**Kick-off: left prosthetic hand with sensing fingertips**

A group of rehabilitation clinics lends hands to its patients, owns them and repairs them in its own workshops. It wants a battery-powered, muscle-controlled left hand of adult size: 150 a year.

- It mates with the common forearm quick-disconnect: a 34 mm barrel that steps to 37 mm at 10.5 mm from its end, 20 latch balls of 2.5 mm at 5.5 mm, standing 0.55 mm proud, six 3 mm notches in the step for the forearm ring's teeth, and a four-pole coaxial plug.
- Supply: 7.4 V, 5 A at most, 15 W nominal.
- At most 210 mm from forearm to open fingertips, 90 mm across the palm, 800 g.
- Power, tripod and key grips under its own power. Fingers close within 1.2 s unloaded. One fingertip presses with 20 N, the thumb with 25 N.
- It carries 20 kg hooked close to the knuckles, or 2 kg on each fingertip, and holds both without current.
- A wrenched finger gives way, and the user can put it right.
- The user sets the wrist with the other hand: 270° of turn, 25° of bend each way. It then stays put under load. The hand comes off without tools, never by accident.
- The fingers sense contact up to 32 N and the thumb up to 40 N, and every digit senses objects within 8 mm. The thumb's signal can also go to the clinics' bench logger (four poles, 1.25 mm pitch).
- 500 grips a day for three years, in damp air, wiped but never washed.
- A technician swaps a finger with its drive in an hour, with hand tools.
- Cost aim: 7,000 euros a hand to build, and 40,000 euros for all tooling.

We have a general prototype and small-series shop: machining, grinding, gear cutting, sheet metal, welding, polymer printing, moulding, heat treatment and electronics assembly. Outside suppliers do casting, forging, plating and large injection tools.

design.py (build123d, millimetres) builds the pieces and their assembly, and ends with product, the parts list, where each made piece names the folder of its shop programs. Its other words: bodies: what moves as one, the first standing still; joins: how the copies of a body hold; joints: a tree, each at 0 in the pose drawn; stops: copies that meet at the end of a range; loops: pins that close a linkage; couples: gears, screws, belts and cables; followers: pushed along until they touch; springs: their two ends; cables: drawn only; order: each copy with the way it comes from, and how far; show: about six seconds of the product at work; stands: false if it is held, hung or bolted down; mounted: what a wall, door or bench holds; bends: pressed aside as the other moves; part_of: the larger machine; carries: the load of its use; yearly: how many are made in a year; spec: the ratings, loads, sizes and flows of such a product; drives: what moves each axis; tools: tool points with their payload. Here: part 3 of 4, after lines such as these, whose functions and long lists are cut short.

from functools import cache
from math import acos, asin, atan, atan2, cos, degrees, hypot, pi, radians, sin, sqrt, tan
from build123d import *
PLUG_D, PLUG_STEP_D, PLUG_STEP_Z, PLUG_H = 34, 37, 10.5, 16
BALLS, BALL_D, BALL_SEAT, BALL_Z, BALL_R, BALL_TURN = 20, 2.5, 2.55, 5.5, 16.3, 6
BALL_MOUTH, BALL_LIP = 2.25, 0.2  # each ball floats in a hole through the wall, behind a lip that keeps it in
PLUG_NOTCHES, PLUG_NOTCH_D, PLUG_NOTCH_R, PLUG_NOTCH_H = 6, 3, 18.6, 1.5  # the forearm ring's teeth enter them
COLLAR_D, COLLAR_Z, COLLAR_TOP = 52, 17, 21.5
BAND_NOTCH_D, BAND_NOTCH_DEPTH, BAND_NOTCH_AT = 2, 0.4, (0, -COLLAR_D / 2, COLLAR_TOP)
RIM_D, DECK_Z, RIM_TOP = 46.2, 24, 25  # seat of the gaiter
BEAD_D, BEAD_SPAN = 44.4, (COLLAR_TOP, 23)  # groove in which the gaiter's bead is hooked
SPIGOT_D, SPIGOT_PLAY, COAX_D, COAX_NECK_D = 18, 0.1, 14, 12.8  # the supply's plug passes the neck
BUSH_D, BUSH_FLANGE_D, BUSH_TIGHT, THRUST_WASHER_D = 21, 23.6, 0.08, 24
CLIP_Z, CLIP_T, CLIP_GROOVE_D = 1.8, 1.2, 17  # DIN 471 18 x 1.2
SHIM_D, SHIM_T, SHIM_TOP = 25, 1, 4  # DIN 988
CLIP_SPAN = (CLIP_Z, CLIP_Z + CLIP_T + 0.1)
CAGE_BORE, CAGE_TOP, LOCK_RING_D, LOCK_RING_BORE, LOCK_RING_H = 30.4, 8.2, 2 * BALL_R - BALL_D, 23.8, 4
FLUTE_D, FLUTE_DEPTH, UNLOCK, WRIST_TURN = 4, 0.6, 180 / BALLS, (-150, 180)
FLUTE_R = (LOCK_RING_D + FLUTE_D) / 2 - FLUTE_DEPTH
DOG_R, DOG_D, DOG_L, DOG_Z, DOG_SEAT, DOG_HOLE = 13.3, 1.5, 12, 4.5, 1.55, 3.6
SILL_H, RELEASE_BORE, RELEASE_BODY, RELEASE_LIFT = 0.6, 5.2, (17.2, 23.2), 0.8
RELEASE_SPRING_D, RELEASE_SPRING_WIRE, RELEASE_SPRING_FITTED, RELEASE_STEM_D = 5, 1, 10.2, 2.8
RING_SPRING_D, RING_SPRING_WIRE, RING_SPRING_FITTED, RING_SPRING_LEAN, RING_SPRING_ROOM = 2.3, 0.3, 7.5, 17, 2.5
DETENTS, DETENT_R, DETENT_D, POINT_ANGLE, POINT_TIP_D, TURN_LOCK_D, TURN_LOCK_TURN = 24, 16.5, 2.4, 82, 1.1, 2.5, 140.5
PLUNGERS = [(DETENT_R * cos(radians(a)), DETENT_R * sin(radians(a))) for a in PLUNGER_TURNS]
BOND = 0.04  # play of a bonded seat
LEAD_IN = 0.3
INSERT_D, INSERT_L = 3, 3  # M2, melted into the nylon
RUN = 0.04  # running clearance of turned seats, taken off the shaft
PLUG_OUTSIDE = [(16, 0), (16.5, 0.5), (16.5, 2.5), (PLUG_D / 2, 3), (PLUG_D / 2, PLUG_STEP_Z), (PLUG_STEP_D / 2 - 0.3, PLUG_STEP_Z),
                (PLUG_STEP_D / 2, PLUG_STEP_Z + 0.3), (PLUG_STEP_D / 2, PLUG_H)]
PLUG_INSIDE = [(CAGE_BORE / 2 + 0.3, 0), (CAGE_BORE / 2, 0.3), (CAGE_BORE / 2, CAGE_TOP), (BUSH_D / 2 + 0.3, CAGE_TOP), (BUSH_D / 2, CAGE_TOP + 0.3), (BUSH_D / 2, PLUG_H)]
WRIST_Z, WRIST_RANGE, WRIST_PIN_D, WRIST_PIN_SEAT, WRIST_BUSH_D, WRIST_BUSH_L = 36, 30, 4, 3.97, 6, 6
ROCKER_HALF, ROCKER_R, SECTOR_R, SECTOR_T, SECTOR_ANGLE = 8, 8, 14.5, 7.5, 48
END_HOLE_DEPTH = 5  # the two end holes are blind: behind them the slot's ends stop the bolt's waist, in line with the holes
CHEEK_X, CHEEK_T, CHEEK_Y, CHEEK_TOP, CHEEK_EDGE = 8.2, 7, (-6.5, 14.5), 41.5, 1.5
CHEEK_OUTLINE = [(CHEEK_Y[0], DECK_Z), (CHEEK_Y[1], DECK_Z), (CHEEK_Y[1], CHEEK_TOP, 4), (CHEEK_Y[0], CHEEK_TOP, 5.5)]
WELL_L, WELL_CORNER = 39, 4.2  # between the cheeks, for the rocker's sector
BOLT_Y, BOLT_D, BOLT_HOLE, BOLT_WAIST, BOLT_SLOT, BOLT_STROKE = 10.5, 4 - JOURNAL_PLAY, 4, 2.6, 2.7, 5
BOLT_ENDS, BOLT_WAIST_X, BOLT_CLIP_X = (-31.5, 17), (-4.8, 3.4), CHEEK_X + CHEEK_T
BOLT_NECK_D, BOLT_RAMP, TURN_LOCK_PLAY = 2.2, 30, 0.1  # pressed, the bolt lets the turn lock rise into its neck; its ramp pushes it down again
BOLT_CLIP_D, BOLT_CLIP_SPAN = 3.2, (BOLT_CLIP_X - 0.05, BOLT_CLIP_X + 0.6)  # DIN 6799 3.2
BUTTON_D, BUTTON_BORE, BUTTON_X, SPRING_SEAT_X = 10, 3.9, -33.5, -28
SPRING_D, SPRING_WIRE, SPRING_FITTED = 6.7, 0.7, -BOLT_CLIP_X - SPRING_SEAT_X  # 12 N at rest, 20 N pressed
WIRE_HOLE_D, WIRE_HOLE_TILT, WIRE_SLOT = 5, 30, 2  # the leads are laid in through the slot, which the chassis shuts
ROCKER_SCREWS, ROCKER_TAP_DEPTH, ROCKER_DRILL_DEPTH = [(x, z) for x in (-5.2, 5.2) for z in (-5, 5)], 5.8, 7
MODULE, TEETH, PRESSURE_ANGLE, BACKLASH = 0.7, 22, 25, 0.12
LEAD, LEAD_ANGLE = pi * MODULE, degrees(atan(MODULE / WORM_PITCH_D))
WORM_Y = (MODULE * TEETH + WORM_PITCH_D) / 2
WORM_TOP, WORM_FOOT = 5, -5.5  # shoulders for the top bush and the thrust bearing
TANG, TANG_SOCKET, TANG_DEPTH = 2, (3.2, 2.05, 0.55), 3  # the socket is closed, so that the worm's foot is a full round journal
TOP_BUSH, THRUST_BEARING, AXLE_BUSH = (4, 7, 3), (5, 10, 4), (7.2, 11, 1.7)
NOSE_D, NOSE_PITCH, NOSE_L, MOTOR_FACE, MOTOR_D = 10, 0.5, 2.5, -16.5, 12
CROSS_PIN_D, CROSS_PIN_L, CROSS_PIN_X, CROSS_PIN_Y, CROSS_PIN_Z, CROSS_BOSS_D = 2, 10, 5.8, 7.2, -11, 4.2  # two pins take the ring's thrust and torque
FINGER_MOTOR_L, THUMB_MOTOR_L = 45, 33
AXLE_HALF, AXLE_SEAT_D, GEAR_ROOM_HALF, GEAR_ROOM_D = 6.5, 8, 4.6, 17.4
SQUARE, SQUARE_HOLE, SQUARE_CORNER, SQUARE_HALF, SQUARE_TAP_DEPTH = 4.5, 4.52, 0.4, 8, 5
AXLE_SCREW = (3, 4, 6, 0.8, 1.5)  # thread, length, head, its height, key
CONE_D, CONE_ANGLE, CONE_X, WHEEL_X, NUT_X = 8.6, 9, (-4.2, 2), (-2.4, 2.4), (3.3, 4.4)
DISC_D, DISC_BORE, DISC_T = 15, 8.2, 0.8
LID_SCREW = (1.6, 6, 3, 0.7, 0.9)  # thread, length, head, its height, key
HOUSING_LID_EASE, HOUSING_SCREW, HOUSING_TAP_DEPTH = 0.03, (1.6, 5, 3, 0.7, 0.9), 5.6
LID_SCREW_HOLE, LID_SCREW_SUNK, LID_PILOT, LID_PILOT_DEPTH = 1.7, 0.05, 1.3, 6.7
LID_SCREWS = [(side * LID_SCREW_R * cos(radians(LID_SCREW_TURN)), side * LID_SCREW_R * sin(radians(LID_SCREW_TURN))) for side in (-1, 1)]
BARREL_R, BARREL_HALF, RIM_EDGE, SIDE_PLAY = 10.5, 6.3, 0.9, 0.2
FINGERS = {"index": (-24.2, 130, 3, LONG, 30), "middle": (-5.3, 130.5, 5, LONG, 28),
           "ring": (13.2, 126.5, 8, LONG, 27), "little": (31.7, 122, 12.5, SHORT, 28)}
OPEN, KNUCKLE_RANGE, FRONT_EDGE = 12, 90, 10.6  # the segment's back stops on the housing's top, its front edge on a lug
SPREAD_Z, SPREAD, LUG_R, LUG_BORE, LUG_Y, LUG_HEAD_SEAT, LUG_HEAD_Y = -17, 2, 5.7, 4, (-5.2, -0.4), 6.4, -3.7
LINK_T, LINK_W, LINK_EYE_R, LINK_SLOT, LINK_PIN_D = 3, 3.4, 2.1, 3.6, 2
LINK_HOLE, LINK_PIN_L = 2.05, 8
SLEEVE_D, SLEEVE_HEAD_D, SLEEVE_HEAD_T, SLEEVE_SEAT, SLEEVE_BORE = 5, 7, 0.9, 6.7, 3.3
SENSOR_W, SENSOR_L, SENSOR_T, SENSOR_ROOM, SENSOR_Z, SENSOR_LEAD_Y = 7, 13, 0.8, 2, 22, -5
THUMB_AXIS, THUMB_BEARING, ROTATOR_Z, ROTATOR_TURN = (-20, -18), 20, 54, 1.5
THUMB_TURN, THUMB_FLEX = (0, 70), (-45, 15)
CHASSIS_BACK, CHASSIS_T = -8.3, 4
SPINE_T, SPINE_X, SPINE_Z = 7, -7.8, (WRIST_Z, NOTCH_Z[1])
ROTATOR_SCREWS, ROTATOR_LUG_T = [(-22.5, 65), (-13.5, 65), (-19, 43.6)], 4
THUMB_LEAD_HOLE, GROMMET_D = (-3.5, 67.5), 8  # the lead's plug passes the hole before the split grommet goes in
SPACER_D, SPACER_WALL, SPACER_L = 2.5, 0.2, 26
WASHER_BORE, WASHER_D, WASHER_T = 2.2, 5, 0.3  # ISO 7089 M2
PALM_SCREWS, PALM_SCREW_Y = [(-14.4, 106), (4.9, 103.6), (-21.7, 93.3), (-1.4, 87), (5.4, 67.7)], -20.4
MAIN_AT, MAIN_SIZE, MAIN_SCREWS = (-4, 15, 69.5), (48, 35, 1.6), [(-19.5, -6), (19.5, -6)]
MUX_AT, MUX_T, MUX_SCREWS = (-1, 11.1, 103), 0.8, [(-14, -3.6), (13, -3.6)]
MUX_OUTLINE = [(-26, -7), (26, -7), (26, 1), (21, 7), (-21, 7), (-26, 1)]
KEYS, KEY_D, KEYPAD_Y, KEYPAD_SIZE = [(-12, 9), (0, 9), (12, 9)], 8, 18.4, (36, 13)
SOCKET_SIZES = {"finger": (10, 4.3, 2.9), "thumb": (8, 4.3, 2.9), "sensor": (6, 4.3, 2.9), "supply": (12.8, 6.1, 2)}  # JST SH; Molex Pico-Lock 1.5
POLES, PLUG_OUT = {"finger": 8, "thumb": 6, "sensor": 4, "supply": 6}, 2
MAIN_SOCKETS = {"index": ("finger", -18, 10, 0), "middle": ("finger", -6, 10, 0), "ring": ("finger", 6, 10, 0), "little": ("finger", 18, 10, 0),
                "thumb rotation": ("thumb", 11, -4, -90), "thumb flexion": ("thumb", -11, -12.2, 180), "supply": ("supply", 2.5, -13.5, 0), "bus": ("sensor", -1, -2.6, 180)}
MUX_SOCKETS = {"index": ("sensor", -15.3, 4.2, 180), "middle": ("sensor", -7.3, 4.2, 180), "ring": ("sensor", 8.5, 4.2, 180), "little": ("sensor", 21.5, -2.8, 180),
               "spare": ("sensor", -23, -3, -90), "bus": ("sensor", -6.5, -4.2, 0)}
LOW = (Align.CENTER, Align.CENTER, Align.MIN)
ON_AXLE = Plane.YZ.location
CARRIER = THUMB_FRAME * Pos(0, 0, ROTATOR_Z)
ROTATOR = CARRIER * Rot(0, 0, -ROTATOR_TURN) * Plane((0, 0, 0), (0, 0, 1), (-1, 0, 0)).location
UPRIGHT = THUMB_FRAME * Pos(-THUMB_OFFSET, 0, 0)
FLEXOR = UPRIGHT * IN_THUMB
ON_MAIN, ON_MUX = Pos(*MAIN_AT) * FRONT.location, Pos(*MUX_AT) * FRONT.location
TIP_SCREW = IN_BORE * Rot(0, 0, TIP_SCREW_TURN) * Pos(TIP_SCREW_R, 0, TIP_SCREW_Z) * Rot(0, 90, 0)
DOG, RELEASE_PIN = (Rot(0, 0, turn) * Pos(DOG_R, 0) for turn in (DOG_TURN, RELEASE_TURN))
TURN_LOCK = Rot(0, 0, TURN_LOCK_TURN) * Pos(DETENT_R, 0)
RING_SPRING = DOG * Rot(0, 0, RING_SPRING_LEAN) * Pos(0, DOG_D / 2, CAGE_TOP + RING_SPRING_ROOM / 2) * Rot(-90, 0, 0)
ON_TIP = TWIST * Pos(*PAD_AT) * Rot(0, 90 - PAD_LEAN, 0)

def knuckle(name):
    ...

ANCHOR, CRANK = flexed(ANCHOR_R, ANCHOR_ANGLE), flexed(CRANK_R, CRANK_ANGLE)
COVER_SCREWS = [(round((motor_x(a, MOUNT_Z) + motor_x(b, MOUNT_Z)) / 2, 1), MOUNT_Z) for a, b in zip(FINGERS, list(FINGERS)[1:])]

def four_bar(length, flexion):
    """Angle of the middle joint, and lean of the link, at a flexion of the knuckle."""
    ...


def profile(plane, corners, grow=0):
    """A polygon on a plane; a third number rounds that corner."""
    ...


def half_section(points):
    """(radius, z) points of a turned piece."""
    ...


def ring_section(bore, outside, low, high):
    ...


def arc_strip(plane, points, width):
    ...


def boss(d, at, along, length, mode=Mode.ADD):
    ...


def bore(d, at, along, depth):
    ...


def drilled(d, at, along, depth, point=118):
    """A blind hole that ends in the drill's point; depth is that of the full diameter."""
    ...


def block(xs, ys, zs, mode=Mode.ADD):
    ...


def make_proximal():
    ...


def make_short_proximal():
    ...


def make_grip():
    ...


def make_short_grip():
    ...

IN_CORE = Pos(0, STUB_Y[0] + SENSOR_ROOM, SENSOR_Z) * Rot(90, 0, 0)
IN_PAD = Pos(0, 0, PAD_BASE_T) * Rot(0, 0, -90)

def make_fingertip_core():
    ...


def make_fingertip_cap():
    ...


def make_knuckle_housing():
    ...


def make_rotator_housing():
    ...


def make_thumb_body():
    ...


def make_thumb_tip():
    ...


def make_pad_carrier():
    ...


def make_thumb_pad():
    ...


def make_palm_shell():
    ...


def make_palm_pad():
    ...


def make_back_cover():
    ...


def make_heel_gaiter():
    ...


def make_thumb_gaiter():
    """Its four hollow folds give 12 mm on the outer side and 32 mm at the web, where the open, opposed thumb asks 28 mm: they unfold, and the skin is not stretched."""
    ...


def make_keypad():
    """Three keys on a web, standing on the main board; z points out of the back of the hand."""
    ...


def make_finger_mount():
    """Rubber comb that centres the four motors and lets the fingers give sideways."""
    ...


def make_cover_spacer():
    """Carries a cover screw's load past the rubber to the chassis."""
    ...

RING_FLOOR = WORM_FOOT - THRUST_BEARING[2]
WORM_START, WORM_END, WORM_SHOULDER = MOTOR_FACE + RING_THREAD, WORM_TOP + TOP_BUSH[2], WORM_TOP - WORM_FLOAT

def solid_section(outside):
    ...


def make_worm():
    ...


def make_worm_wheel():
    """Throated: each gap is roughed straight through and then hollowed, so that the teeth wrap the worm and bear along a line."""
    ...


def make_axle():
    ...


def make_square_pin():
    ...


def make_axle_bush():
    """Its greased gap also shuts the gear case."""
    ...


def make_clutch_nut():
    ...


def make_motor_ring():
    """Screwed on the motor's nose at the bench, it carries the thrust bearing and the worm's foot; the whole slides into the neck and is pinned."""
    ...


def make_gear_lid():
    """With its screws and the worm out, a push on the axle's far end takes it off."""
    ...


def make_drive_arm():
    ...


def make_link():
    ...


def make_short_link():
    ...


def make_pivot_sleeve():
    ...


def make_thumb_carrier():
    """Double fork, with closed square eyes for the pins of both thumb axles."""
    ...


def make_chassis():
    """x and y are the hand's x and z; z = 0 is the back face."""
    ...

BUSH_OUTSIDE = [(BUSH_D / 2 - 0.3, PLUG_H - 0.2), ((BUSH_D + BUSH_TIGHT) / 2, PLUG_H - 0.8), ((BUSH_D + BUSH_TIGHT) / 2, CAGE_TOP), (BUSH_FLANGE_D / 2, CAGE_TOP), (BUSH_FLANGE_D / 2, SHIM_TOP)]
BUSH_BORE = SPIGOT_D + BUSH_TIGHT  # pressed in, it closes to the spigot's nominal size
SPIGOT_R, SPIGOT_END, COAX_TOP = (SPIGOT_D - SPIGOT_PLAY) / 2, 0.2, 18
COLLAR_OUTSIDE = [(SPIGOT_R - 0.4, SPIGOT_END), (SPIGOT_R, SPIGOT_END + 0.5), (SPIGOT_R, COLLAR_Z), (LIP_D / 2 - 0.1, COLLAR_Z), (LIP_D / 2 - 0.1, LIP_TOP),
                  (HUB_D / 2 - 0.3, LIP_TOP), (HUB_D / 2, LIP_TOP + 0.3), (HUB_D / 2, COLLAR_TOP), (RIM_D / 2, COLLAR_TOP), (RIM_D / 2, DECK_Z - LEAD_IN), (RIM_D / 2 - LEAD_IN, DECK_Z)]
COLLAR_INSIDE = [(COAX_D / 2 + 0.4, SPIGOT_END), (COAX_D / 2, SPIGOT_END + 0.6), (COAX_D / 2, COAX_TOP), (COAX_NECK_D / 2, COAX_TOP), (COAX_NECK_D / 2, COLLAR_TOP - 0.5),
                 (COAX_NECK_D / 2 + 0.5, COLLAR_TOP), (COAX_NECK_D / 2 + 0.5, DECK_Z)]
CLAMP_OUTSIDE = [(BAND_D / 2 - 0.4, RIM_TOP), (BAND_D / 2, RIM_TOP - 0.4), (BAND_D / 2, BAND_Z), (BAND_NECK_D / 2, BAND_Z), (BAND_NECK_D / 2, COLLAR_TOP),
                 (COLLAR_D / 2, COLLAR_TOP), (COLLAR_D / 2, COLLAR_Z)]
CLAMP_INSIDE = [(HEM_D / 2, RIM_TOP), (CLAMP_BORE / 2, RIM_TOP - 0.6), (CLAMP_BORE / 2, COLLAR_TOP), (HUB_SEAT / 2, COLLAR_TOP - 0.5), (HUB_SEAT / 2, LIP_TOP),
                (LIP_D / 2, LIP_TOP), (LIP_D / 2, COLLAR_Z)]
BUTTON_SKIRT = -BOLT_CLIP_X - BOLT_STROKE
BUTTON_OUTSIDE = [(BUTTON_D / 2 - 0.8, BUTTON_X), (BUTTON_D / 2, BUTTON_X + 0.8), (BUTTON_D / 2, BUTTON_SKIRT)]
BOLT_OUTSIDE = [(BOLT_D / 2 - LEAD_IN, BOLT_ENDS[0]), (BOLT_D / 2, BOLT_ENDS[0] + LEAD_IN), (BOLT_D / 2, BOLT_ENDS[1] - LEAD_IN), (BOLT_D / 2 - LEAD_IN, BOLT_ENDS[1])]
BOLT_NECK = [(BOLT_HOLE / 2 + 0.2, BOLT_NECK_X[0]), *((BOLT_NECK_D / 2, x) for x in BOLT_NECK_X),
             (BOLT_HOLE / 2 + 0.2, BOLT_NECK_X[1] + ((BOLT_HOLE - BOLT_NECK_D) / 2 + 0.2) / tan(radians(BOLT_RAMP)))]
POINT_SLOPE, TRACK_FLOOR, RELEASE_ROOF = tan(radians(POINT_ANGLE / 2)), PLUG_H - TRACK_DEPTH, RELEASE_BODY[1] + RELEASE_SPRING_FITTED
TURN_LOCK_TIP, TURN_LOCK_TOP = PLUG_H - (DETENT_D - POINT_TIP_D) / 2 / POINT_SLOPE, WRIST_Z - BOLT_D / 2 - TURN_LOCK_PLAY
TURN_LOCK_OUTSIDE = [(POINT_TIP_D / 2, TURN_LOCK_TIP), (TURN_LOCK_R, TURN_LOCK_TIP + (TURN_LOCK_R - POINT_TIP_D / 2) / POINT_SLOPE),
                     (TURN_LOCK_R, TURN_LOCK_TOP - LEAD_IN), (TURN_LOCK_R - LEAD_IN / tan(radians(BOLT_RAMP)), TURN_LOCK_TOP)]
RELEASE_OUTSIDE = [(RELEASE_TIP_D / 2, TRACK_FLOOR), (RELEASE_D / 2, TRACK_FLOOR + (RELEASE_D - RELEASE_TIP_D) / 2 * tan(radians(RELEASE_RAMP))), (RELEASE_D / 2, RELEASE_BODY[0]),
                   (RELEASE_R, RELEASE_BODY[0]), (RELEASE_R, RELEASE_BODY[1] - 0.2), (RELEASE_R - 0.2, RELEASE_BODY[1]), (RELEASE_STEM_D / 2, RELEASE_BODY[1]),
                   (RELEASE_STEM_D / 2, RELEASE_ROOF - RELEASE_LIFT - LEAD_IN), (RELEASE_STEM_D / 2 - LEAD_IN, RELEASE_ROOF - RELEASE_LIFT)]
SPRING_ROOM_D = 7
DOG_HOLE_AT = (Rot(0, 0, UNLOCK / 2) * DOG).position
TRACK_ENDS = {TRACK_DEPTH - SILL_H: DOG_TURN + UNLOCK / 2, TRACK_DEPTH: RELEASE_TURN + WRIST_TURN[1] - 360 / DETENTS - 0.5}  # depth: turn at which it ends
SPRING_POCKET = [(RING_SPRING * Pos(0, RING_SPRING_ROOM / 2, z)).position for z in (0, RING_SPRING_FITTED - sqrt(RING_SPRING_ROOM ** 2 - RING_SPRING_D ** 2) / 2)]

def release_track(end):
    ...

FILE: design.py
def make_wrist_plug():
    with BuildPart() as part:
        revolve(half_section(PLUG_OUTSIDE + PLUG_INSIDE[::-1]), Axis.Z)
        for place in PolarLocations(LOCK_RING_D / 2, BALLS, BALL_TURN).local_locations:
            bore(BALL_MOUTH, place.position + (0, 0, BALL_Z), place.position, 4)
            drilled(BALL_SEAT, place.position + (0, 0, BALL_Z), place.position, (PLUG_D - LOCK_RING_D) / 2 - BALL_LIP)
        with Locations((0, 0, PLUG_STEP_Z)), PolarLocations(PLUG_NOTCH_R, PLUG_NOTCHES):
            Cylinder(PLUG_NOTCH_D / 2, PLUG_NOTCH_H, align=LOW, mode=Mode.SUBTRACT)
        # detents, track of the release pin, and room for the lock ring's dog and spring
        for place in PolarLocations(DETENT_R, DETENTS, TURN_LOCK_TURN).local_locations:
            drilled(DETENT_D, place.position + (0, 0, PLUG_H), (0, 0, -1), 0, POINT_ANGLE)
        for depth, end in TRACK_ENDS.items():
            extrude(release_track(end), depth, dir=(0, 0, -1), mode=Mode.SUBTRACT)
        bore(DOG_HOLE, DOG_HOLE_AT + (0, 0, CAGE_TOP), (0, 0, 1), PLUG_H)
        with BuildSketch(Plane.XY.offset(CAGE_TOP)):
            SlotCenterPoint(tuple(sum(SPRING_POCKET, Vector()) / 2)[:2], tuple(SPRING_POCKET[1])[:2], RING_SPRING_ROOM)
        extrude(amount=RING_SPRING_ROOM, dir=(0, 0, 1), mode=Mode.SUBTRACT)
    return part.part


def make_lock_ring():
    with BuildPart() as part:
        revolve(ring_section(LOCK_RING_BORE, LOCK_RING_D, SHIM_TOP, SHIM_TOP + LOCK_RING_H), Axis.Z)
        with PolarLocations(FLUTE_R, BALLS, BALL_TURN - UNLOCK):
            Cylinder(FLUTE_D / 2, CAGE_TOP, align=LOW, mode=Mode.SUBTRACT)
        bore(DOG_SEAT, DOG.position, (0, 0, 1), CAGE_TOP)
    return part.part


def make_ring_spring():
    return tube(RING_SPRING_D - 2 * RING_SPRING_WIRE, RING_SPRING_D, RING_SPRING_FITTED)


def make_plug_bush():
    with BuildPart() as part:
        revolve(solid_section(BUSH_OUTSIDE), Axis.Z)
        bore(BUSH_BORE, (0, 0, 0), (0, 0, 1), PLUG_H)
    return part.part


def cheek_plans():
    with BuildSketch(Plane.XY.offset(DECK_Z)) as sketch:
        with Locations((0, sum(CHEEK_Y) / 2)), GridLocations(2 * CHEEK_X + CHEEK_T, 0, 2, 1):
            RectangleRounded(CHEEK_T, CHEEK_Y[1] - CHEEK_Y[0], CHEEK_EDGE)
    return sketch.sketch


def make_collar():
    """Both cheeks of the wrist are part of it, so that the holes of pivot and bolt are each reamed through in one pass."""
    with BuildPart() as part:
        # cheeks
        extrude(cheek_plans(), CHEEK_TOP - DECK_Z)
        extrude(profile(Plane.YZ, CHEEK_OUTLINE), COLLAR_D, both=True, mode=Mode.INTERSECT)
        for d, y in ((WRIST_BUSH_D, 0), (BOLT_HOLE, BOLT_Y)):
            with Locations(*[Plane((side * (CHEEK_X + CHEEK_T), y, WRIST_Z), z_dir=(side, 0, 0)) for side in (-1, 1)]):
                CounterSinkHole(d / 2, d / 2 + LEAD_IN, counter_sink_angle=90, depth=CHEEK_T + 1)
        revolve(half_section(COLLAR_OUTSIDE + COLLAR_INSIDE[::-1]), Axis.Z)
        revolve(ring_section(CLIP_GROOVE_D, SPIGOT_D + 1, *CLIP_SPAN), Axis.Z, mode=Mode.SUBTRACT)
        revolve(ring_section(BEAD_D, COLLAR_D, *BEAD_SPAN), Axis.Z, mode=Mode.SUBTRACT)
        # well, and seats of plungers, turn lock and release pin
        with BuildSketch(Plane.XY.offset(COLLAR_TOP)):
            RectangleRounded(2 * CHEEK_X, WELL_L, WELL_CORNER)
        extrude(amount=DECK_Z - COLLAR_TOP, mode=Mode.SUBTRACT)
        for x, y in PLUNGERS:
            bore(4, (x, y, COLLAR_Z), (0, 0, 1), DECK_Z - COLLAR_Z)
        bore(TURN_LOCK_D, TURN_LOCK.position + (0, 0, COLLAR_Z), (0, 0, 1), WRIST_Z - COLLAR_Z)
        bore(RELEASE_BORE, RELEASE_PIN.position + (0, 0, COLLAR_Z), (0, 0, 1), RELEASE_ROOF - COLLAR_Z)
    return part.part


def make_turn_lock():
    with BuildPart() as part:
        revolve(solid_section(TURN_LOCK_OUTSIDE), Axis.Z)
    return part.part


def make_release_pin():
    """Its stem guides the spring, and meets the roof of the bore before the coils close."""
    with BuildPart() as part:
        revolve(solid_section(RELEASE_OUTSIDE), Axis.Z)
    return part.part


def make_release_spring():
    return tube(RELEASE_SPRING_D - 2 * RELEASE_SPRING_WIRE, RELEASE_SPRING_D, RELEASE_SPRING_FITTED)


def make_gaiter_clamp():
    """The collar's outer ring: pushed up from below, it shuts the gaiter's bead in its groove."""
    with BuildPart() as part:
        revolve(half_section(CLAMP_OUTSIDE + CLAMP_INSIDE[::-1]), Axis.Z)
        drilled(BAND_NOTCH_D, BAND_NOTCH_AT, (0, 1, 0), BAND_NOTCH_DEPTH)
    return part.part


def rocker_outline(sector):
    """The rocker's body, with or without the sector that the bolt locks."""
    tip = (SECTOR_R * cos(radians(SECTOR_ANGLE)), SECTOR_R * sin(radians(SECTOR_ANGLE))) if sector else (0, ROCKER_R)
    with BuildSketch() as sketch:
        with BuildLine():
            Polyline(tip, (CHASSIS_BACK, ROCKER_R), (CHASSIS_BACK, -ROCKER_R), (tip[0], -tip[1]))
            ThreePointArc((tip[0], -tip[1]), (hypot(*tip), 0), tip)
        make_face()
    return sketch.sketch


LOCK_HOLES = [(BOLT_Y * cos(radians(a)), BOLT_Y * sin(radians(a))) for a in (-WRIST_RANGE, 0, WRIST_RANGE)]
WIRE_WAY = Vector(sin(radians(WIRE_HOLE_TILT)), cos(radians(WIRE_HOLE_TILT)), 0)


def lock_slot():
    return arc_strip(Plane.XY, LOCK_HOLES, BOLT_SLOT)


def make_rocker():
    """z is the flexion axis, x points to the back of the hand."""
    with BuildPart() as part:
        extrude(rocker_outline(False), ROCKER_HALF, both=True)
        extrude(Pos(0, 0, ROCKER_HALF) * rocker_outline(True), SECTOR_T, dir=(0, 0, -1))
        with BuildSketch():
            Circle(WRIST_PIN_SEAT / 2)
            add(lock_slot())
            with Locations(LOCK_HOLES[1]):
                Circle(BOLT_HOLE / 2)
        extrude(amount=ROCKER_HALF, both=True, mode=Mode.SUBTRACT)
        for place in LOCK_HOLES[::2]:
            bore(BOLT_HOLE, (*place, ROCKER_HALF), (0, 0, -1), END_HOLE_DEPTH)
        for place in LOCK_HOLES:
            drilled(BOLT_HOLE + 2 * LEAD_IN, (*place, ROCKER_HALF), (0, 0, -1), 0, 90)
        for end in (-1, 1):
            drilled(WRIST_PIN_D + 2 * LEAD_IN, (0, 0, end * ROCKER_HALF), (0, 0, -end), 0, 90)
        bore(WIRE_HOLE_D, WIRE_WAY * SECTOR_R, -WIRE_WAY, 2 * SECTOR_R)
        with Locations(Rot(0, 0, -WIRE_HOLE_TILT) * Pos(-10, 0, -WIRE_SLOT / 2)):
            Box(20, 30, WIRE_SLOT, mode=Mode.SUBTRACT)
        for across, up in ROCKER_SCREWS:
            bore(2.5, (CHASSIS_BACK, up, across), (1, 0, 0), ROCKER_TAP_DEPTH)
            drilled(2.05, (CHASSIS_BACK, up, across), (1, 0, 0), ROCKER_DRILL_DEPTH)
    return part.part


def make_lock_bolt():
    with BuildPart() as part:
        revolve(solid_section(BOLT_OUTSIDE), Axis.Z)
        revolve(ring_section(BOLT_WAIST, 6, *BOLT_WAIST_X), Axis.Z, mode=Mode.SUBTRACT)
        revolve(ring_section(BOLT_CLIP_D, 6, *BOLT_CLIP_SPAN), Axis.Z, mode=Mode.SUBTRACT)
        revolve(half_section(BOLT_NECK), Axis.Z, mode=Mode.SUBTRACT)
    return part.part


def make_lock_button():
    with BuildPart() as part:
        revolve(solid_section(BUTTON_OUTSIDE), Axis.Z)
        bore(SPRING_ROOM_D, (0, 0, BUTTON_SKIRT), (0, 0, -1), BUTTON_SKIRT - SPRING_SEAT_X)
        drilled(BUTTON_BORE, (0, 0, SPRING_SEAT_X), (0, 0, -1), SPRING_SEAT_X - BOLT_ENDS[0])
    return part.part


def make_lock_spring():
    return tube(SPRING_D - 2 * SPRING_WIRE, SPRING_D, SPRING_FITTED)


# ---- Boards
def make_main_board():
    with BuildPart() as part:
        with BuildSketch():
            RectangleRounded(*MAIN_SIZE[:2], 3)
            with Locations(*MAIN_SCREWS):
                Circle(1.1, mode=Mode.SUBTRACT)
        extrude(amount=MAIN_SIZE[2])
    return part.part


def make_multiplexer_board():
    with BuildPart() as part:
        extrude(profile(Plane.XY, MUX_OUTLINE), MUX_T)
        with Locations(*[(x, y, MUX_T) for x, y in MUX_SCREWS]):
            Hole(1.1)
    return part.part


def make_sensor_board():
    with BuildPart() as part:
        Box(SENSOR_W, SENSOR_L, SENSOR_T, align=LOW)
    return part.part


# ---- Bought parts
def tube(inside, outside, length):
    with BuildPart() as part:
        revolve(ring_section(inside, outside, 0, length), Axis.Z)
    return part.part


def ball(d):
    with BuildPart() as part:
        Sphere(d / 2)
    return part.part


def dowel(d, length):
    with BuildPart() as part:
        Cylinder(d / 2, length, align=LOW)
        chamfer(part.edges().filter_by(GeomType.CIRCLE), 0.2)
    return part.part


def screw(d, length, head_d, head_h, key, shoulder=None, sunk=False):
    with BuildPart() as part:
        boss(d, (0, 0, 0), (0, 0, -1), length)
        if sunk:
            with Locations((0, 0, -head_h)):
                Cone(d / 2, head_d / 2, head_h, align=LOW)
        else:
            Cylinder(head_d / 2, head_h, align=LOW)
            chamfer(part.edges().sort_by(Axis.Z)[-1], 0.2)
        if shoulder:
            boss(shoulder[0], (0, 0, 0), (0, 0, -1), shoulder[1])
        with BuildSketch(Plane.XY.offset(0 if sunk else head_h)):
            RegularPolygon(key / 2, 6, major_radius=False)
        extrude(amount=-0.7 * key, mode=Mode.SUBTRACT)
    return part.part


def set_screw(d, length, key):
    with BuildPart() as part:
        boss(d, (0, 0, 0), (0, 0, -1), length)
        with BuildSketch():
            RegularPolygon(key / 2, 6, major_radius=False)
        extrude(amount=-1.5 * key, mode=Mode.SUBTRACT)
    return part.part

def grommet():
    r = GROMMET_D / 2
    with BuildPart() as part:
        revolve(half_section([(1.6, -1, 0.4), (r + 1, -1, 0.4), (r + 1, 0), (r, 0), (r, CHASSIS_T), (r + 1, CHASSIS_T), (r + 1, CHASSIS_T + 1, 0.4), (1.6, CHASSIS_T + 1, 0.4)]), Axis.Z)
    return part.part


def insert():
    with BuildPart() as part:
        revolve(ring_section(2, INSERT_D, -INSERT_L, 0), Axis.Z)
    return part.part


def thrust_washer(low, high, ease):
    """One side of the thrust bearing; the one that stands still is eased round the shaft."""
    with BuildPart() as part:
        revolve(ring_section(THRUST_BEARING[0] + ease, THRUST_BEARING[1] - 0.2 + ease, low, high), Axis.Z)
    return part.part


def gearmotor(length, can_d):
    """Planetary head with a threaded nose, motor and encoder."""
    head, end, nose = MOTOR_FACE - 16, MOTOR_FACE - length, MOTOR_FACE + NOSE_L
    with BuildPart() as part:
        revolve(half_section([(0, end), (can_d / 2 - 0.3, end), (can_d / 2 - 0.3, end + 4), (can_d / 2 - 0.05, end + 4), (can_d / 2 - 0.05, head), (MOTOR_D / 2, head), (MOTOR_D / 2, MOTOR_FACE),
                              (NOSE_D / 2, MOTOR_FACE), (NOSE_D / 2, nose), (1.53, nose), (1.53, MOTOR_FACE - 2.05), (0, MOTOR_FACE - 2.05)]), Axis.Z)
    return part.part


def motor_shaft():
    """Its tang is bevelled, to find the worm's socket."""
    end = WORM_START + TANG_DEPTH - 0.2
    with BuildPart() as part:
        boss(3, (0, 0, MOTOR_FACE - 2), (0, 0, 1), end - MOTOR_FACE + 2)
        for side in (-1, 1):
            flat = [(2, WORM_START - 0.3), (TANG / 2, WORM_START - 0.3), (TANG / 2, end - LEAD_IN), (TANG / 2 - LEAD_IN, end), (2, end)]
            extrude(profile(Plane.YZ, [(side * y, z) for y, z in flat]), 2, both=True, mode=Mode.SUBTRACT)
    return part.part


def disc_spring():
    rise = NUT_X[0] - WHEEL_X[1] - DISC_T
    with BuildPart() as part:
        revolve(half_section([(DISC_D / 2, 0), (DISC_D / 2, DISC_T), (DISC_BORE / 2, DISC_T + rise), (DISC_BORE / 2, rise)]), Axis.Z)
    return part.part


def knurled_pin(length):
    with BuildPart() as part:
        add(dowel(LINK_PIN_D, length))
        boss(LINK_PIN_D + 0.09, (0, 0, length - 2), (0, 0, 1), 1.7)
    return part.part


def clip(groove, outside, thickness, gap):
    with BuildPart() as part:
        revolve(ring_section(groove, outside, 0, thickness), Axis.Z)
        block((0, outside), (-gap / 2, gap / 2), (0, thickness), Mode.SUBTRACT)
    return part.part


PLUNGER_BALL_Z, PLUNGER_STROKE = PLUG_H - DETENT_D / 2 / POINT_SLOPE + BALL_D / 2 / sin(radians(POINT_ANGLE / 2)), 0.8
PLUNGER_Z = PLUNGER_BALL_Z - BALL_D / 2 + PLUNGER_STROKE


def plunger_body():
    with BuildPart() as part:
        Cylinder(2, 9, align=LOW)
        bore(BALL_D + 0.06, (0, 0, 0), (0, 0, 1), BALL_D)
        block((-3, 3), (-0.3, 0.3), (8, 9), Mode.SUBTRACT)
    return part.part


def coaxial_socket():
    with BuildPart() as part:
        revolve(half_section([(4, SPIGOT_END), ((COAX_D - BOND) / 2, SPIGOT_END), ((COAX_D - BOND) / 2, COAX_TOP - 0.4), (COAX_D / 2 - 0.4, COAX_TOP), (0, COAX_TOP), (0, 15), (1.5, 15), (1.5, 11), (2.5, 11),
                              (2.5, 6), (3.5, 6), (3.5, 2)]), Axis.Z)
    return part.part


def socket(kind):
    wide, deep, high = SOCKET_SIZES[kind]
    with BuildPart() as part:
        Box(wide, deep, high, align=LOW)
        block((1 - wide / 2, wide / 2 - 1), (-deep / 2, 3 - deep / 2), (0.4, high - 0.6), Mode.SUBTRACT)
    return part.part


def plug(kind):
    wide, deep, high = SOCKET_SIZES[kind]
    poles = POLES[kind]
    with BuildPart() as part:
        block((1 - wide / 2, wide / 2 - 1), (-deep / 2, 3 - deep / 2), (0.4, high - 0.6))
        block((0.4 - wide / 2, wide / 2 - 0.4), (-deep / 2 - PLUG_OUT, -deep / 2), (0.1, high))
        with Locations((0, 1.6 - deep / 2, high - 0.6)), GridLocations((wide - 2) / poles, 0, poles, 1):
            Box(0.5, 2, 0.8, mode=Mode.SUBTRACT)
    return part.part


def lead_connector():
    """Four poles at 1.25 mm; the wires enter at z = 0."""
    with BuildPart() as part:
        block((-3.4, 3.4), (-1.5, 1.5), (-4, 0))
        with Locations((0, -1.5, -1.8)), GridLocations(1.25, 0, 4, 1):
            Box(0.7, 1.4, 2.2, mode=Mode.SUBTRACT)
        with Locations((0, 0, -4)), GridLocations(1.25, 0, 4, 1):
            Box(0.5, 0.5, 2.8, align=LOW, mode=Mode.SUBTRACT)
    return part.part


def lead_socket():
    """The mating half: a shroud that takes the plug, round four pins."""
    with BuildPart() as part:
        block((-4.2, 4.2), (-2.2, 2.2), (-9, 0))
        block((-3.45, 3.45), (-1.55, 1.55), (-9, -5.5), Mode.SUBTRACT)
        with Locations((0, 0, -8)), GridLocations(1.25, 0, 4, 1):
            Box(0.3, 0.3, 2.5, align=LOW)
    return part.part


# ---- Places as the hand stands
KNUCKLES = [knuckle(name) for name in FINGERS]
LENGTHS, FLEXIONS = ([finger[k] for finger in FINGERS.values()] for k in (3, 4))
PROXIMALS = [at * Rot(a, 0, 0) for at, a in zip(KNUCKLES, FLEXIONS)]
TIPS = [at * Pos(0, 0, length) * Rot(four_bar(length, a)[0], 0, 0) for at, length, a in zip(PROXIMALS, LENGTHS, FLEXIONS)]
LINKS = [at * Pos(-LINK_T / 2, *ANCHOR) * Rot(four_bar(length, a)[1], 0, 0) * ON_AXLE for at, length, a in zip(KNUCKLES, LENGTHS, FLEXIONS)]
DRIVES, AXLE_TURNS = [*KNUCKLES, ROTATOR, FLEXOR], [*FLEXIONS, ROTATOR_TURN, 90]
AXLES = [at * Rot(a, 0, 0) * ON_AXLE for at, a in zip(DRIVES, AXLE_TURNS)]
MOTORS = [at * Pos(0, WORM_Y, 0) for at in DRIVES]
WORMS = [at * Rot(0, 0, -90 - TEETH * a) for at, a in zip(MOTORS, AXLE_TURNS)]
ENDS = (Rot(0, 180, 0), Rot(0, 0, 0))
ON_WRIST, ON_BOLT = Pos(0, 0, WRIST_Z) * ON_AXLE, Pos(0, BOLT_Y, WRIST_Z) * ON_AXLE
FROM_FRONT, FROM_BACK = Rot(90, 0, 0), Rot(-90, 0, 0)
ON_PAD, IN_ROCKER = UPRIGHT * ON_TIP, Pos(0, 0, WRIST_Z) * Rot(-WIRE_HOLE_TILT, 0, 0)
SOCKETS = {(board, name): (kind, at * Pos(u, v, thick) * Rot(0, 0, turn))
           for board, at, thick, sockets in (("Main board-1", ON_MAIN, MAIN_SIZE[2], MAIN_SOCKETS), ("Multiplexer board-1", ON_MUX, MUX_T, MUX_SOCKETS))
           for name, (kind, u, v, turn) in sockets.items()}
SPARE_CONNECTOR, THUMB_CONNECTOR = Pos(-50, 4, 47.5) * Rot(0, 0, -30), Pos(-76.5, -92, 2.2) * Rot(0, 0, 30) * Rot(-90, 0, 0)


def sockets_of(kind):
    return [at for sort, at in SOCKETS.values() if sort == kind]


if __name__ == "__main__":
    housing, worm, wheel, axle, nut, lid = make_knuckle_housing(), make_worm(), make_worm_wheel(), make_axle(), make_clutch_nut(), make_gear_lid()
    long_proximal, long_grip, long_link, arm, sleeve = make_proximal(), make_grip(), make_link(), make_drive_arm(), make_pivot_sleeve()
    core, cap, sensor, ring = make_fingertip_core(), make_fingertip_cap(), make_sensor_board(), make_motor_ring()
    finger_motor, thumb_motor, shaft, disc = gearmotor(FINGER_MOTOR_L, 12), gearmotor(THUMB_MOTOR_L, 10), motor_shaft(), disc_spring()
    plug_ball, link_pin, spacer, square_pin, axle_bush = ball(BALL_D), knurled_pin(LINK_PIN_L), make_cover_spacer(), make_square_pin(), make_axle_bush()
    assembly = Compound(children=[
        Location() * make_wrist_plug(),  # Wrist plug-1
        *[Pos(0, 0, BALL_Z) * at * plug_ball for at in PolarLocations(BALL_R, BALLS, BALL_TURN)],  # Plug ball
        Location() * make_plug_bush(),  # Plug bush-1
        Location() * make_lock_ring(),  # Lock ring-1
        DOG * Pos(0, 0, DOG_Z) * dowel(DOG_D, DOG_L),  # Lock dog-1
        RING_SPRING * make_ring_spring(),  # Ring spring-1
        RELEASE_PIN * make_release_pin(),  # Release pin-1
        RELEASE_PIN * Pos(0, 0, RELEASE_BODY[1]) * make_release_spring(),  # Release spring-1
        TURN_LOCK * make_turn_lock(),  # Turn lock-1
        Pos(0, 0, PLUG_H) * tube(SPIGOT_D, THRUST_WASHER_D, COLLAR_Z - PLUG_H),  # Thrust washer-1
        Location() * make_collar(),  # Collar-1
        Location() * make_gaiter_clamp(),  # Gaiter clamp-1
        Pos(0, 0, SHIM_TOP - SHIM_T) * tube(SPIGOT_D, SHIM_D, SHIM_T),  # Shim-1
        Pos(0, 0, CLIP_Z) * clip(CLIP_GROOVE_D, 21.8, CLIP_T, 2),  # Circlip-1
        Location() * coaxial_socket(),  # Coaxial socket-1
        *[Pos(x, y, PLUNGER_Z) * plunger_body() for x, y in PLUNGERS],  # Spring plunger
        *[Pos(x, y, PLUNGER_BALL_Z) * plug_ball for x, y in PLUNGERS],  # Plunger ball
        *[ON_WRIST * end * Pos(0, 0, CHEEK_X) * tube(WRIST_PIN_D + RUN, WRIST_BUSH_D, WRIST_BUSH_L) for end in ENDS],  # Wrist bush
        ON_WRIST * make_rocker(),  # Rocker-1
        *[ON_WRIST * end * Pos(0, 0, 3) * dowel(WRIST_PIN_D, 12) for end in ENDS],  # Wrist pin
        IN_ROCKER * Pos(0, 0, -8.5) * tube(WIRE_HOLE_D - 1, WIRE_HOLE_D - RUN, 16),  # Cable sleeve-1
        ON_BOLT * make_lock_bolt(),  # Lock bolt-1
        ON_BOLT * make_lock_button(),  # Lock button-1
        ON_BOLT * Pos(0, 0, SPRING_SEAT_X) * make_lock_spring(),  # Lock spring-1
        ON_BOLT * Pos(0, 0, BOLT_CLIP_X) * Rot(0, 0, -90) * clip(BOLT_CLIP_D, 7, 0.6, 2.7),  # Bolt clip-1
        Pos(0, CHASSIS_BACK, 0) * FROM_FRONT * make_chassis(),  # Chassis-1
        Pos(THUMB_LEAD_HOLE[0], CHASSIS_BACK, THUMB_LEAD_HOLE[1]) * FROM_FRONT * grommet(),  # Grommet-1
        *[Pos(x, CHASSIS_BACK - SPINE_T, WRIST_Z + z) * FROM_FRONT * screw(2.5, 12, 4.5, 2.5, 2) for x, z in ROCKER_SCREWS if z > 0],  # Spine screw
        *[Pos(x, CHASSIS_BACK - CHASSIS_T, WRIST_Z + z) * FROM_FRONT * screw(2.5, 8, 4.5, 2.5, 2) for x, z in ROCKER_SCREWS if z < 0],  # Frame screw
        *[Pos(x, CHASSIS_BACK + ROTATOR_LUG_T, z) * FROM_BACK * screw(2.5, 8, 4.5, 2.5, 2) for x, z in ROTATOR_SCREWS],  # Frame screw
        *[at * housing for at in KNUCKLES],  # Knuckle housing
        ROTATOR * make_rotator_housing(),  # Rotator housing-1
        UPRIGHT * make_thumb_body(),  # Thumb body-1
        *[at * ring for at in MOTORS],  # Motor ring
        *[at * finger_motor for at in MOTORS[:4]],  # Finger motor
        *[at * shaft for at in WORMS[:4]],  # Finger motor shaft
        *[at * thumb_motor for at in MOTORS[4:]],  # Thumb motor
        *[at * shaft for at in WORMS[4:]],  # Thumb motor shaft
        *[at * worm for at in WORMS],  # Worm
        *[at * Pos(0, 0, WORM_TOP) * tube(*TOP_BUSH) for at in MOTORS],  # Top bush
        *[at * thrust_washer(RING_FLOOR + 2.04, WORM_FOOT, 0) for at in MOTORS],  # Foot bearing inner
        *[at * thrust_washer(RING_FLOOR, RING_FLOOR + 2, 0.2) for at in MOTORS],  # Foot bearing outer
        *[at * Pos(x, CROSS_PIN_Y, CROSS_PIN_Z) * FROM_BACK * knurled_pin(CROSS_PIN_L) for at in DRIVES for x in (-CROSS_PIN_X, CROSS_PIN_X)],  # Cross pin
        *[at * axle for at in AXLES],  # Axle
        *[at * wheel for at in AXLES],  # Worm wheel
        *[at * Pos(0, 0, WHEEL_X[1]) * disc for at in AXLES],  # Disc spring
        *[at * nut for at in AXLES],  # Clutch nut
        *[at * end * axle_bush for at in AXLES for end in ENDS],  # Axle bush
        *[at * square_pin for at in AXLES],  # Square pin
        *[at * end * Pos(0, 0, SQUARE_HALF) * screw(*AXLE_SCREW) for at in AXLES for end in ENDS],  # Axle screw
        *[at * ON_AXLE * lid for at in DRIVES],  # Gear lid
        *[at * ON_AXLE * Pos(*place, BARREL_HALF - LID_SCREW_SUNK) * screw(*HOUSING_SCREW, sunk=True) for at in DRIVES[:4] for place in LID_SCREWS],  # Housing screw
        *[at * ON_AXLE * Pos(*place, BARREL_HALF - LID_SCREW_SUNK) * screw(*LID_SCREW, sunk=True) for at in DRIVES[4:] for place in LID_SCREWS],  # Lid screw
        *[at * Pos(0, LUG_HEAD_Y - 0.1, SPREAD_Z) * FROM_FRONT * screw(3, 7.3, 6, 1.2, 1.5, (3.94, 3.5)) for at in KNUCKLES],  # Spread screw
        *[at * end * Pos(0, 0, AXLE_HALF) * arm for at in AXLES[:4] for end in ENDS],  # Drive arm
        *[at * long_proximal for at in PROXIMALS[:3]],  # Proximal
        PROXIMALS[3] * make_short_proximal(),  # Short proximal-1
        *[at * long_grip for at in PROXIMALS[:3]],  # Grip
        PROXIMALS[3] * make_short_grip(),  # Short grip-1
        *[at * long_link for at in LINKS[:3]],  # Link
        LINKS[3] * make_short_link(),  # Short link-1
        *[at * Pos(-LINK_PIN_L / 2, *ANCHOR) * ON_AXLE * link_pin for at in KNUCKLES],  # Link pin
        *[at * Pos(-LINK_PIN_L / 2, *CRANK) * ON_AXLE * link_pin for at in TIPS],  # Link pin
        *[at * ON_AXLE * sleeve for at in TIPS],  # Pivot sleeve
        *[at * ON_AXLE * Pos(0, 0, SLEEVE_SEAT) * screw(4, 6, SLEEVE_HEAD_D, SLEEVE_HEAD_T, 2) for at in TIPS],  # Pivot screw
        *[at * core for at in TIPS],  # Fingertip core
        *[at * cap for at in TIPS],  # Fingertip cap
        *[at * IN_CORE * sensor for at in TIPS],  # Sensor board
        ON_PAD * IN_PAD * sensor,  # Sensor board
        Location() * make_finger_mount(),  # Finger mount-1
        CARRIER * make_thumb_carrier(),  # Thumb carrier-1
        UPRIGHT * make_thumb_tip(),  # Thumb tip-1
        UPRIGHT * TIP_SCREW * set_screw(2, 5, 0.9),  # Tip screw-1
        ON_PAD * make_pad_carrier(),  # Pad carrier-1
        ON_PAD * make_thumb_pad(),  # Thumb pad-1
        Location() * make_palm_shell(),  # Palm shell-1
        *[Pos(x, PALM_SCREW_Y, z) * FROM_FRONT * screw(1.6, 12, 3, 1.6, 1.5) for x, z in PALM_SCREWS],  # Palm screw
        Location() * make_palm_pad(),  # Palm pad-1
        Location() * make_back_cover(),  # Back cover-1
        *[Pos(x, CHASSIS_BACK, z) * FROM_BACK * spacer for x, z in COVER_SCREWS],  # Cover spacer
        *[Pos(x, CHASSIS_BACK + SPACER_L, z) * FROM_BACK * tube(WASHER_BORE, WASHER_D, WASHER_T) for x, z in COVER_SCREWS],  # Cover washer
        *[Pos(x, CHASSIS_BACK + SPACER_L + WASHER_T, z) * FROM_BACK * screw(2, 30, 3.8, 2, 1.5) for x, z in COVER_SCREWS],  # Cover screw
        ON_MAIN * Pos(0, KEYS[0][1], 0) * Rot(0, 180, 0) * make_keypad(),  # Keypad-1
        ON_MAIN * make_main_board(),  # Main board-1
        ON_MUX * make_multiplexer_board(),  # Multiplexer board-1
        *[at * Pos(u, v, 0) * insert() for at, places in ((ON_MAIN, MAIN_SCREWS), (ON_MUX, MUX_SCREWS)) for u, v in places],  # Insert
        UPRIGHT * TIP_SCREW * insert(),  # Insert
        *[at * Pos(u, v, t) * screw(2, 4, 4, 1.6, 1.3) for at, t, places in ((ON_MAIN, MAIN_SIZE[2], MAIN_SCREWS), (ON_MUX, MUX_T, MUX_SCREWS)) for u, v in places],  # Board screw
        *[at * socket("finger") for at in sockets_of("finger")],  # Finger socket
        *[at * plug("finger") for at in sockets_of("finger")],  # Finger plug
        *[at * socket("thumb") for at in sockets_of("thumb")],  # Thumb socket
        *[at * plug("thumb") for at in sockets_of("thumb")],  # Thumb plug
        *[at * socket("sensor") for at in sockets_of("sensor")],  # Sensor socket
        *[at * plug("sensor") for at in sockets_of("sensor")],  # Sensor plug
        *[at * socket("supply") for at in sockets_of("supply")],  # Supply socket
        *[at * plug("supply") for at in sockets_of("supply")],  # Supply plug
        Location() * make_heel_gaiter(),  # Heel gaiter-1
        UPRIGHT * make_thumb_gaiter(),  # Thumb gaiter-1
        SPARE_CONNECTOR * lead_connector(),  # Lead plug-1
        THUMB_CONNECTOR * lead_socket(),  # Lead socket-1
    ])


# ---- Bodies, joints, cables and order of assembly
def point(at, x=0, y=0, z=0):
    return [round(v, 3) for v in (at * Pos(x, y, z)).position]


def way(at, x=0, y=0, z=0):
    return [round(v, 5) for v in ((at * Pos(x, y, z)).position - at.position).normalized()]


def copies(name, count, group=1):
    return [f"{name}-{(group - 1) * count + k + 1}" for k in range(count)]


def put(names, direction=None, travel=0, **more):
    return {"put": [names] if isinstance(names, str) else names, **({"from": list(direction), "travel": travel} if direction else {}), **more}


def hinge(name, on, moves, at, axis, **more):
    return {"name": name, "type": "hinge", "on": on, "moves": moves, "at": point(at), "axis": way(at, *axis), **more}


def socket_copy(board, name, part="socket"):
    kind = SOCKETS[board, name][0]
    return f"{kind.title()} {part}-{[key for key in SOCKETS if SOCKETS[key][0] == kind].index((board, name)) + 1}"


def via(body, at, place, heading):
    return [body, point(at, *place), way(at, *heading)]


def into(board, name, across=0):
    kind, at = SOCKETS[board, name]
    return via("palm", at, (across, -SOCKET_SIZES[kind][1] / 2 - PLUG_OUT, SOCKET_SIZES[kind][2] / 2), (0, 1, 0))


HAND, MAIN, MUX = Location(), "Main board-1", "Multiplexer board-1"
AXES = [*FINGERS, "thumb rotation", "thumb flexion"]
CASES = [*copies("Knuckle housing", 4), "Rotator housing-1", "Thumb body-1"]
CASE_BODIES = [*(f"{name} knuckle" for name in FINGERS), "palm", "thumb"]
AXLE_BODIES = [*(f"{name} proximal" for name in FINGERS), "carrier", "carrier"]
MOTOR_COPIES = list(zip(copies("Finger motor", 4) + copies("Thumb motor", 2), copies("Finger motor shaft", 4) + copies("Thumb motor shaft", 2)))
SEGMENTS, GRIPS, RODS = ([*copies(name, 3), f"Short {name.lower()}-1"] for name in ("Proximal", "Grip", "Link"))
PLUNGER_NUMBERS, TURN_LOCK_LIFT = range(1, len(PLUNGERS) + 1), round(WRIST_Z - BOLT_NECK_D / 2 - TURN_LOCK_TOP, 3)

bodies = {
    "plug": ["Wrist plug-1", "Plug bush-1", "Ring spring-1", *copies("Plug ball", BALLS), "Lead socket-1"],
    "collar": ["Collar-1", "Gaiter clamp-1", "Shim-1", "Circlip-1", "Coaxial socket-1", "Lock spring-1", *copies("Spring plunger", len(PLUNGERS)),
               *copies("Wrist bush", 2), "Release spring-1", "Thrust washer-1"],
    "turn lock": ["Turn lock-1"],
    "release pin": ["Release pin-1"],
    "lock ring": ["Lock ring-1", "Lock dog-1"],
    **{f"detent {k}": [f"Plunger ball-{k}"] for k in PLUNGER_NUMBERS},
    "bolt": ["Lock bolt-1", "Lock button-1", "Bolt clip-1"],
    "palm": ["Chassis-1", "Grommet-1", "Rocker-1", "Cable sleeve-1", *copies("Wrist pin", 2), *copies("Frame screw", 5), *copies("Spine screw", 2), *copies("Spread screw", 4), "Finger mount-1",
             "Palm shell-1", *copies("Palm screw", 5),
             "Palm pad-1", "Back cover-1", *copies("Cover spacer", 3), *copies("Cover washer", 3), *copies("Cover screw", 3),
             "Keypad-1", MAIN, MUX, *copies("Insert", 4), *copies("Board screw", 4), "Heel gaiter-1", "Lead plug-1",
             *(socket_copy(*key, part) for key in SOCKETS for part in ("socket", "plug"))],
    "carrier": ["Thumb carrier-1"],
    "thumb": ["Thumb tip-1", "Tip screw-1", "Insert-5", "Pad carrier-1", "Thumb pad-1", "Sensor board-5", "Thumb gaiter-1"]}
# All screws, plungers and motor noses go in with thread locker.
joins = [["Plug bush-1", "Wrist plug-1", "press"], ["Lock dog-1", "Lock ring-1", "glue"],
         ["Coaxial socket-1", "Collar-1", "glue"], ["Circlip-1", "Collar-1", "snap"],
         *([name, "Collar-1", "press"] for name in copies("Wrist bush", 2)), *([name, "Rocker-1", "press"] for name in copies("Wrist pin", 2)),
         ["Lock bolt-1", "Lock button-1", "press"], ["Gaiter clamp-1", "Collar-1", "press"], *([socket_copy(*key), key[0], "solder"] for key in SOCKETS),
         *([name, "Back cover-1", "press"] for name in copies("Insert", 4)), ["Insert-5", "Thumb body-1", "press"],  # melted in
         *([socket_copy(*key, "plug"), socket_copy(*key), "press"] for key in SOCKETS),  # each plug holds by its own lock and can be pulled
         ["Cable sleeve-1", "Rocker-1", "glue"], ["Palm pad-1", "Palm shell-1", "glue"],
         ["Heel gaiter-1", "Back cover-1", "glue"], ["Heel gaiter-1", "Palm shell-1", "glue"], ["Thumb gaiter-1", "Thumb body-1", "glue"],
         ["Pad carrier-1", "Thumb tip-1", "glue"], ["Sensor board-5", "Pad carrier-1", "glue"], ["Thumb pad-1", "Pad carrier-1", "overmould"]]
joints = [hinge("wrist rotation", "plug", "collar", HAND, (0, 0, 1), range=WRIST_TURN, after={"wrist lock": BOLT_STROKE}, holds_by=["Turn lock-1", "Wrist plug-1"]),
          *({"name": name, "type": "slide", "on": "collar", "moves": name, "at": point(at, z=COLLAR_TOP), "axis": [0, 0, 1], "range": [0, lift]}
            for name, at, lift in (("turn lock", TURN_LOCK, TURN_LOCK_LIFT), ("release pin", RELEASE_PIN, RELEASE_LIFT))),
          hinge("coupling lock", "plug", "lock ring", HAND, (0, 0, 1), range=[0, UNLOCK]),
          *({"name": f"detent {k}", "type": "slide", "on": "collar", "moves": f"detent {k}", "at": [x, y, PLUNGER_BALL_Z], "axis": [0, 0, 1], "range": [0, PLUNGER_STROKE]}
            for k, (x, y) in enumerate(PLUNGERS, 1)),
          {"name": "wrist lock", "type": "slide", "on": "collar", "moves": "bolt", "at": point(ON_BOLT), "axis": [1, 0, 0], "range": [0, BOLT_STROKE]},
          hinge("wrist flexion", "collar", "palm", ON_WRIST, (0, 0, 1), range=[-WRIST_RANGE, WRIST_RANGE], after={"wrist lock": BOLT_STROKE},
                holds_by=["Lock bolt-1", "Rocker-1"]),  # it locks straight and at both ends
          hinge("thumb rotation", "palm", "carrier", ROTATOR, (1, 0, 0), range=THUMB_TURN),
          hinge("thumb flexion", "carrier", "thumb", FLEXOR, (-1, 0, 0), range=THUMB_FLEX)]
AT_REST = dict.fromkeys(["wrist rotation", "wrist flexion", *(f"{name} spread" for name in FINGERS)], 0)
loops, cables, groups, drive_steps, pin_steps = [], [], [], [], []
stops = [{"joint": joint, "at": end, "between": pair} for joint, ends, pair in (
    ("wrist lock", [0], ["Bolt clip-1", "Collar-1"]), ("wrist lock", [BOLT_STROKE], ["Lock button-1", "Collar-1"]),
    ("wrist rotation", WRIST_TURN[:1], ["Release pin-1", "Wrist plug-1"]), ("coupling lock", [0, UNLOCK], ["Lock dog-1", "Wrist plug-1"]),
    ("wrist flexion", [-WRIST_RANGE, WRIST_RANGE], ["Rocker-1", "Lock bolt-1"]),
    ("thumb rotation", THUMB_TURN, ["Thumb carrier-1", "Rotator housing-1"]), ("thumb flexion", THUMB_FLEX, ["Thumb body-1", "Thumb carrier-1"])) for end in ends]

for k, name in enumerate(FINGERS, 1):
    at, tip, flexion = KNUCKLES[k - 1], TIPS[k - 1], FLEXIONS[k - 1]
    ends = (OPEN, OPEN + KNUCKLE_RANGE)
    middle, lean = ([round(four_bar(LENGTHS[k - 1], a)[i] - four_bar(LENGTHS[k - 1], flexion)[i], 1) for a in (ends[0] - 0.2, ends[1] + 0.2)] for i in (0, 1))
    bodies |= {f"{name} knuckle": [f"Link pin-{k}"], f"{name} link": [RODS[k - 1]],
               f"{name} proximal": [SEGMENTS[k - 1], GRIPS[k - 1], *copies("Drive arm", 2, k), f"Pivot sleeve-{k}", f"Pivot screw-{k}"],
               f"{name} tip": [f"Fingertip core-{k}", f"Fingertip cap-{k}", f"Sensor board-{k}", f"Link pin-{k + 4}"]}
    joins += [[GRIPS[k - 1], SEGMENTS[k - 1], "glue"], [f"Link pin-{k}", CASES[k - 1], "press"], [f"Link pin-{k + 4}", f"Fingertip core-{k}", "press"],
              [f"Sensor board-{k}", f"Fingertip core-{k}", "glue"], [f"Fingertip cap-{k}", f"Fingertip core-{k}", "overmould"],
              *([plate, SEGMENTS[k - 1], "glue"] for plate in copies("Drive arm", 2, k))]
    joints += [hinge(f"{name} spread", "palm", f"{name} knuckle", at * Pos(0, 0, SPREAD_Z), (0, 1, 0), range=[-SPREAD, SPREAD],
                     holds_by=["Finger mount-1", f"Finger motor-{k}"]),  # the rubber keeps no setting: it springs back to the middle
               hinge(name, f"{name} knuckle", f"{name} proximal", at, (1, 0, 0), range=[a - flexion for a in ends], after=AT_REST),
               hinge(f"{name} middle joint", f"{name} proximal", f"{name} tip", tip, (1, 0, 0), range=middle),
               hinge(f"{name} link", f"{name} knuckle", f"{name} link", at * Pos(0, *ANCHOR), (1, 0, 0), range=lean)]
    stops += [{"joint": name, "at": a - flexion, "between": [SEGMENTS[k - 1], CASES[k - 1]]} for a in ends]
    loops.append({"between": [f"{name} link", f"{name} tip"], "at": point(tip, 0, *CRANK), "axis": way(tip, 1)})

for k, (name, at) in enumerate(zip(AXES, DRIVES), 1):
    case, (motor, rotor), out, back = CASES[k - 1], MOTOR_COPIES[k - 1], way(at, 1), way(at, -1)
    bushes, pins, screws = (copies(part, 2, k) for part in ("Axle bush", "Cross pin", "Axle screw"))
    lid_screws = copies("Housing screw", 2, k) if k <= len(FINGERS) else copies("Lid screw", 2, k - len(FINGERS))
    foot, lid, ring, down = [f"Foot bearing {side}-{k}" for side in ("inner", "outer")], f"Gear lid-{k}", f"Motor ring-{k}", way(at, z=-1)
    clutch = [f"{part}-{k}" for part in ("Axle", "Worm wheel", "Disc spring", "Clutch nut")]
    bodies[CASE_BODIES[k - 1]] += [case, motor, ring, lid, f"Top bush-{k}", foot[1], *bushes, *pins, *lid_screws]
    bodies[AXLE_BODIES[k - 1]] += [*clutch, f"Square pin-{k}", *screws]  # the wheel slips under overload
    bodies[f"{name} worm"] = [f"Worm-{k}", rotor, foot[0]]
    joins += [[f"Top bush-{k}", case, "glue"], [bushes[0], case, "glue"], [bushes[1], lid, "glue"], *([part, case, "press"] for part in (lid, *pins))]
    joints.append(hinge(f"{name} worm", CASE_BODIES[k - 1], f"{name} worm", MOTORS[k - 1], (0, 0, 1)))
    groups += [{"group": f"{name} worm set", "steps": [put(ring), put([motor, rotor], down, 10), put(foot, way(at, z=1), 6), put(f"Worm-{k}", way(at, z=1), 10)]},
               {"group": f"{name} clutch", "steps": [put(clutch[0]), *(put(part, out, 12) for part in clutch[1:])]},
               {"group": f"{name} lid", "steps": [put(lid), put(bushes[1], back, 4)]}]
    drive_steps.append([put(case), put(f"Top bush-{k}", down, 70), put(bushes[0], out, 16), put(f"@{name} clutch", out, 20), put(f"@{name} lid", out, 10), put(lid_screws, out, 10),
                        put(f"@{name} worm set", down, 70, lead=round(LEAD, 4), at=point(MOTORS[k - 1])), put(pins, way(at, y=1), 15)])
    pin_steps.append([put(f"Square pin-{k}", out, 20), put(screws[0], back, 8), put(screws[1], out, 8)])

for k, name in enumerate(FINGERS, 1):
    at, tip = PROXIMALS[k - 1], TIPS[k - 1]
    sides = (way(at, -1), way(at, 1))
    groups += [{"group": f"{name} fingertip", "steps": [put(f"Fingertip core-{k}"), put(f"Sensor board-{k}", way(tip, y=-1), 12), put(f"Fingertip cap-{k}", way(tip, z=1), 30)]},  # cast in place
               {"group": f"{name} segment", "steps": [put(SEGMENTS[k - 1]), put(copies("Drive arm", 2, k), way(at, z=-1), 25)]},  # the arms cure in line on a square mandrel
               {"group": f"{name} finger", "steps": [
                   *drive_steps[k - 1], put(f"@{name} segment", way(at, z=1), 30), *pin_steps[k - 1], put(RODS[k - 1], way(LINKS[k - 1], y=1), 50),
                   put(f"Link pin-{k}", sides[1], 16), put(f"@{name} fingertip", way(at, z=1), 25), put(f"Pivot sleeve-{k}", sides[0], 18),
                   put(f"Pivot screw-{k}", sides[1], 10), put(f"Link pin-{k + 4}", sides[1], 16), put(GRIPS[k - 1], way(at, y=-1), 25)]}]

UP, DOWN, LEFT, RIGHT, FORE, AFT = (0, 0, 1), (0, 0, -1), (-1, 0, 0), (1, 0, 0), (0, -1, 0), (0, 1, 0)
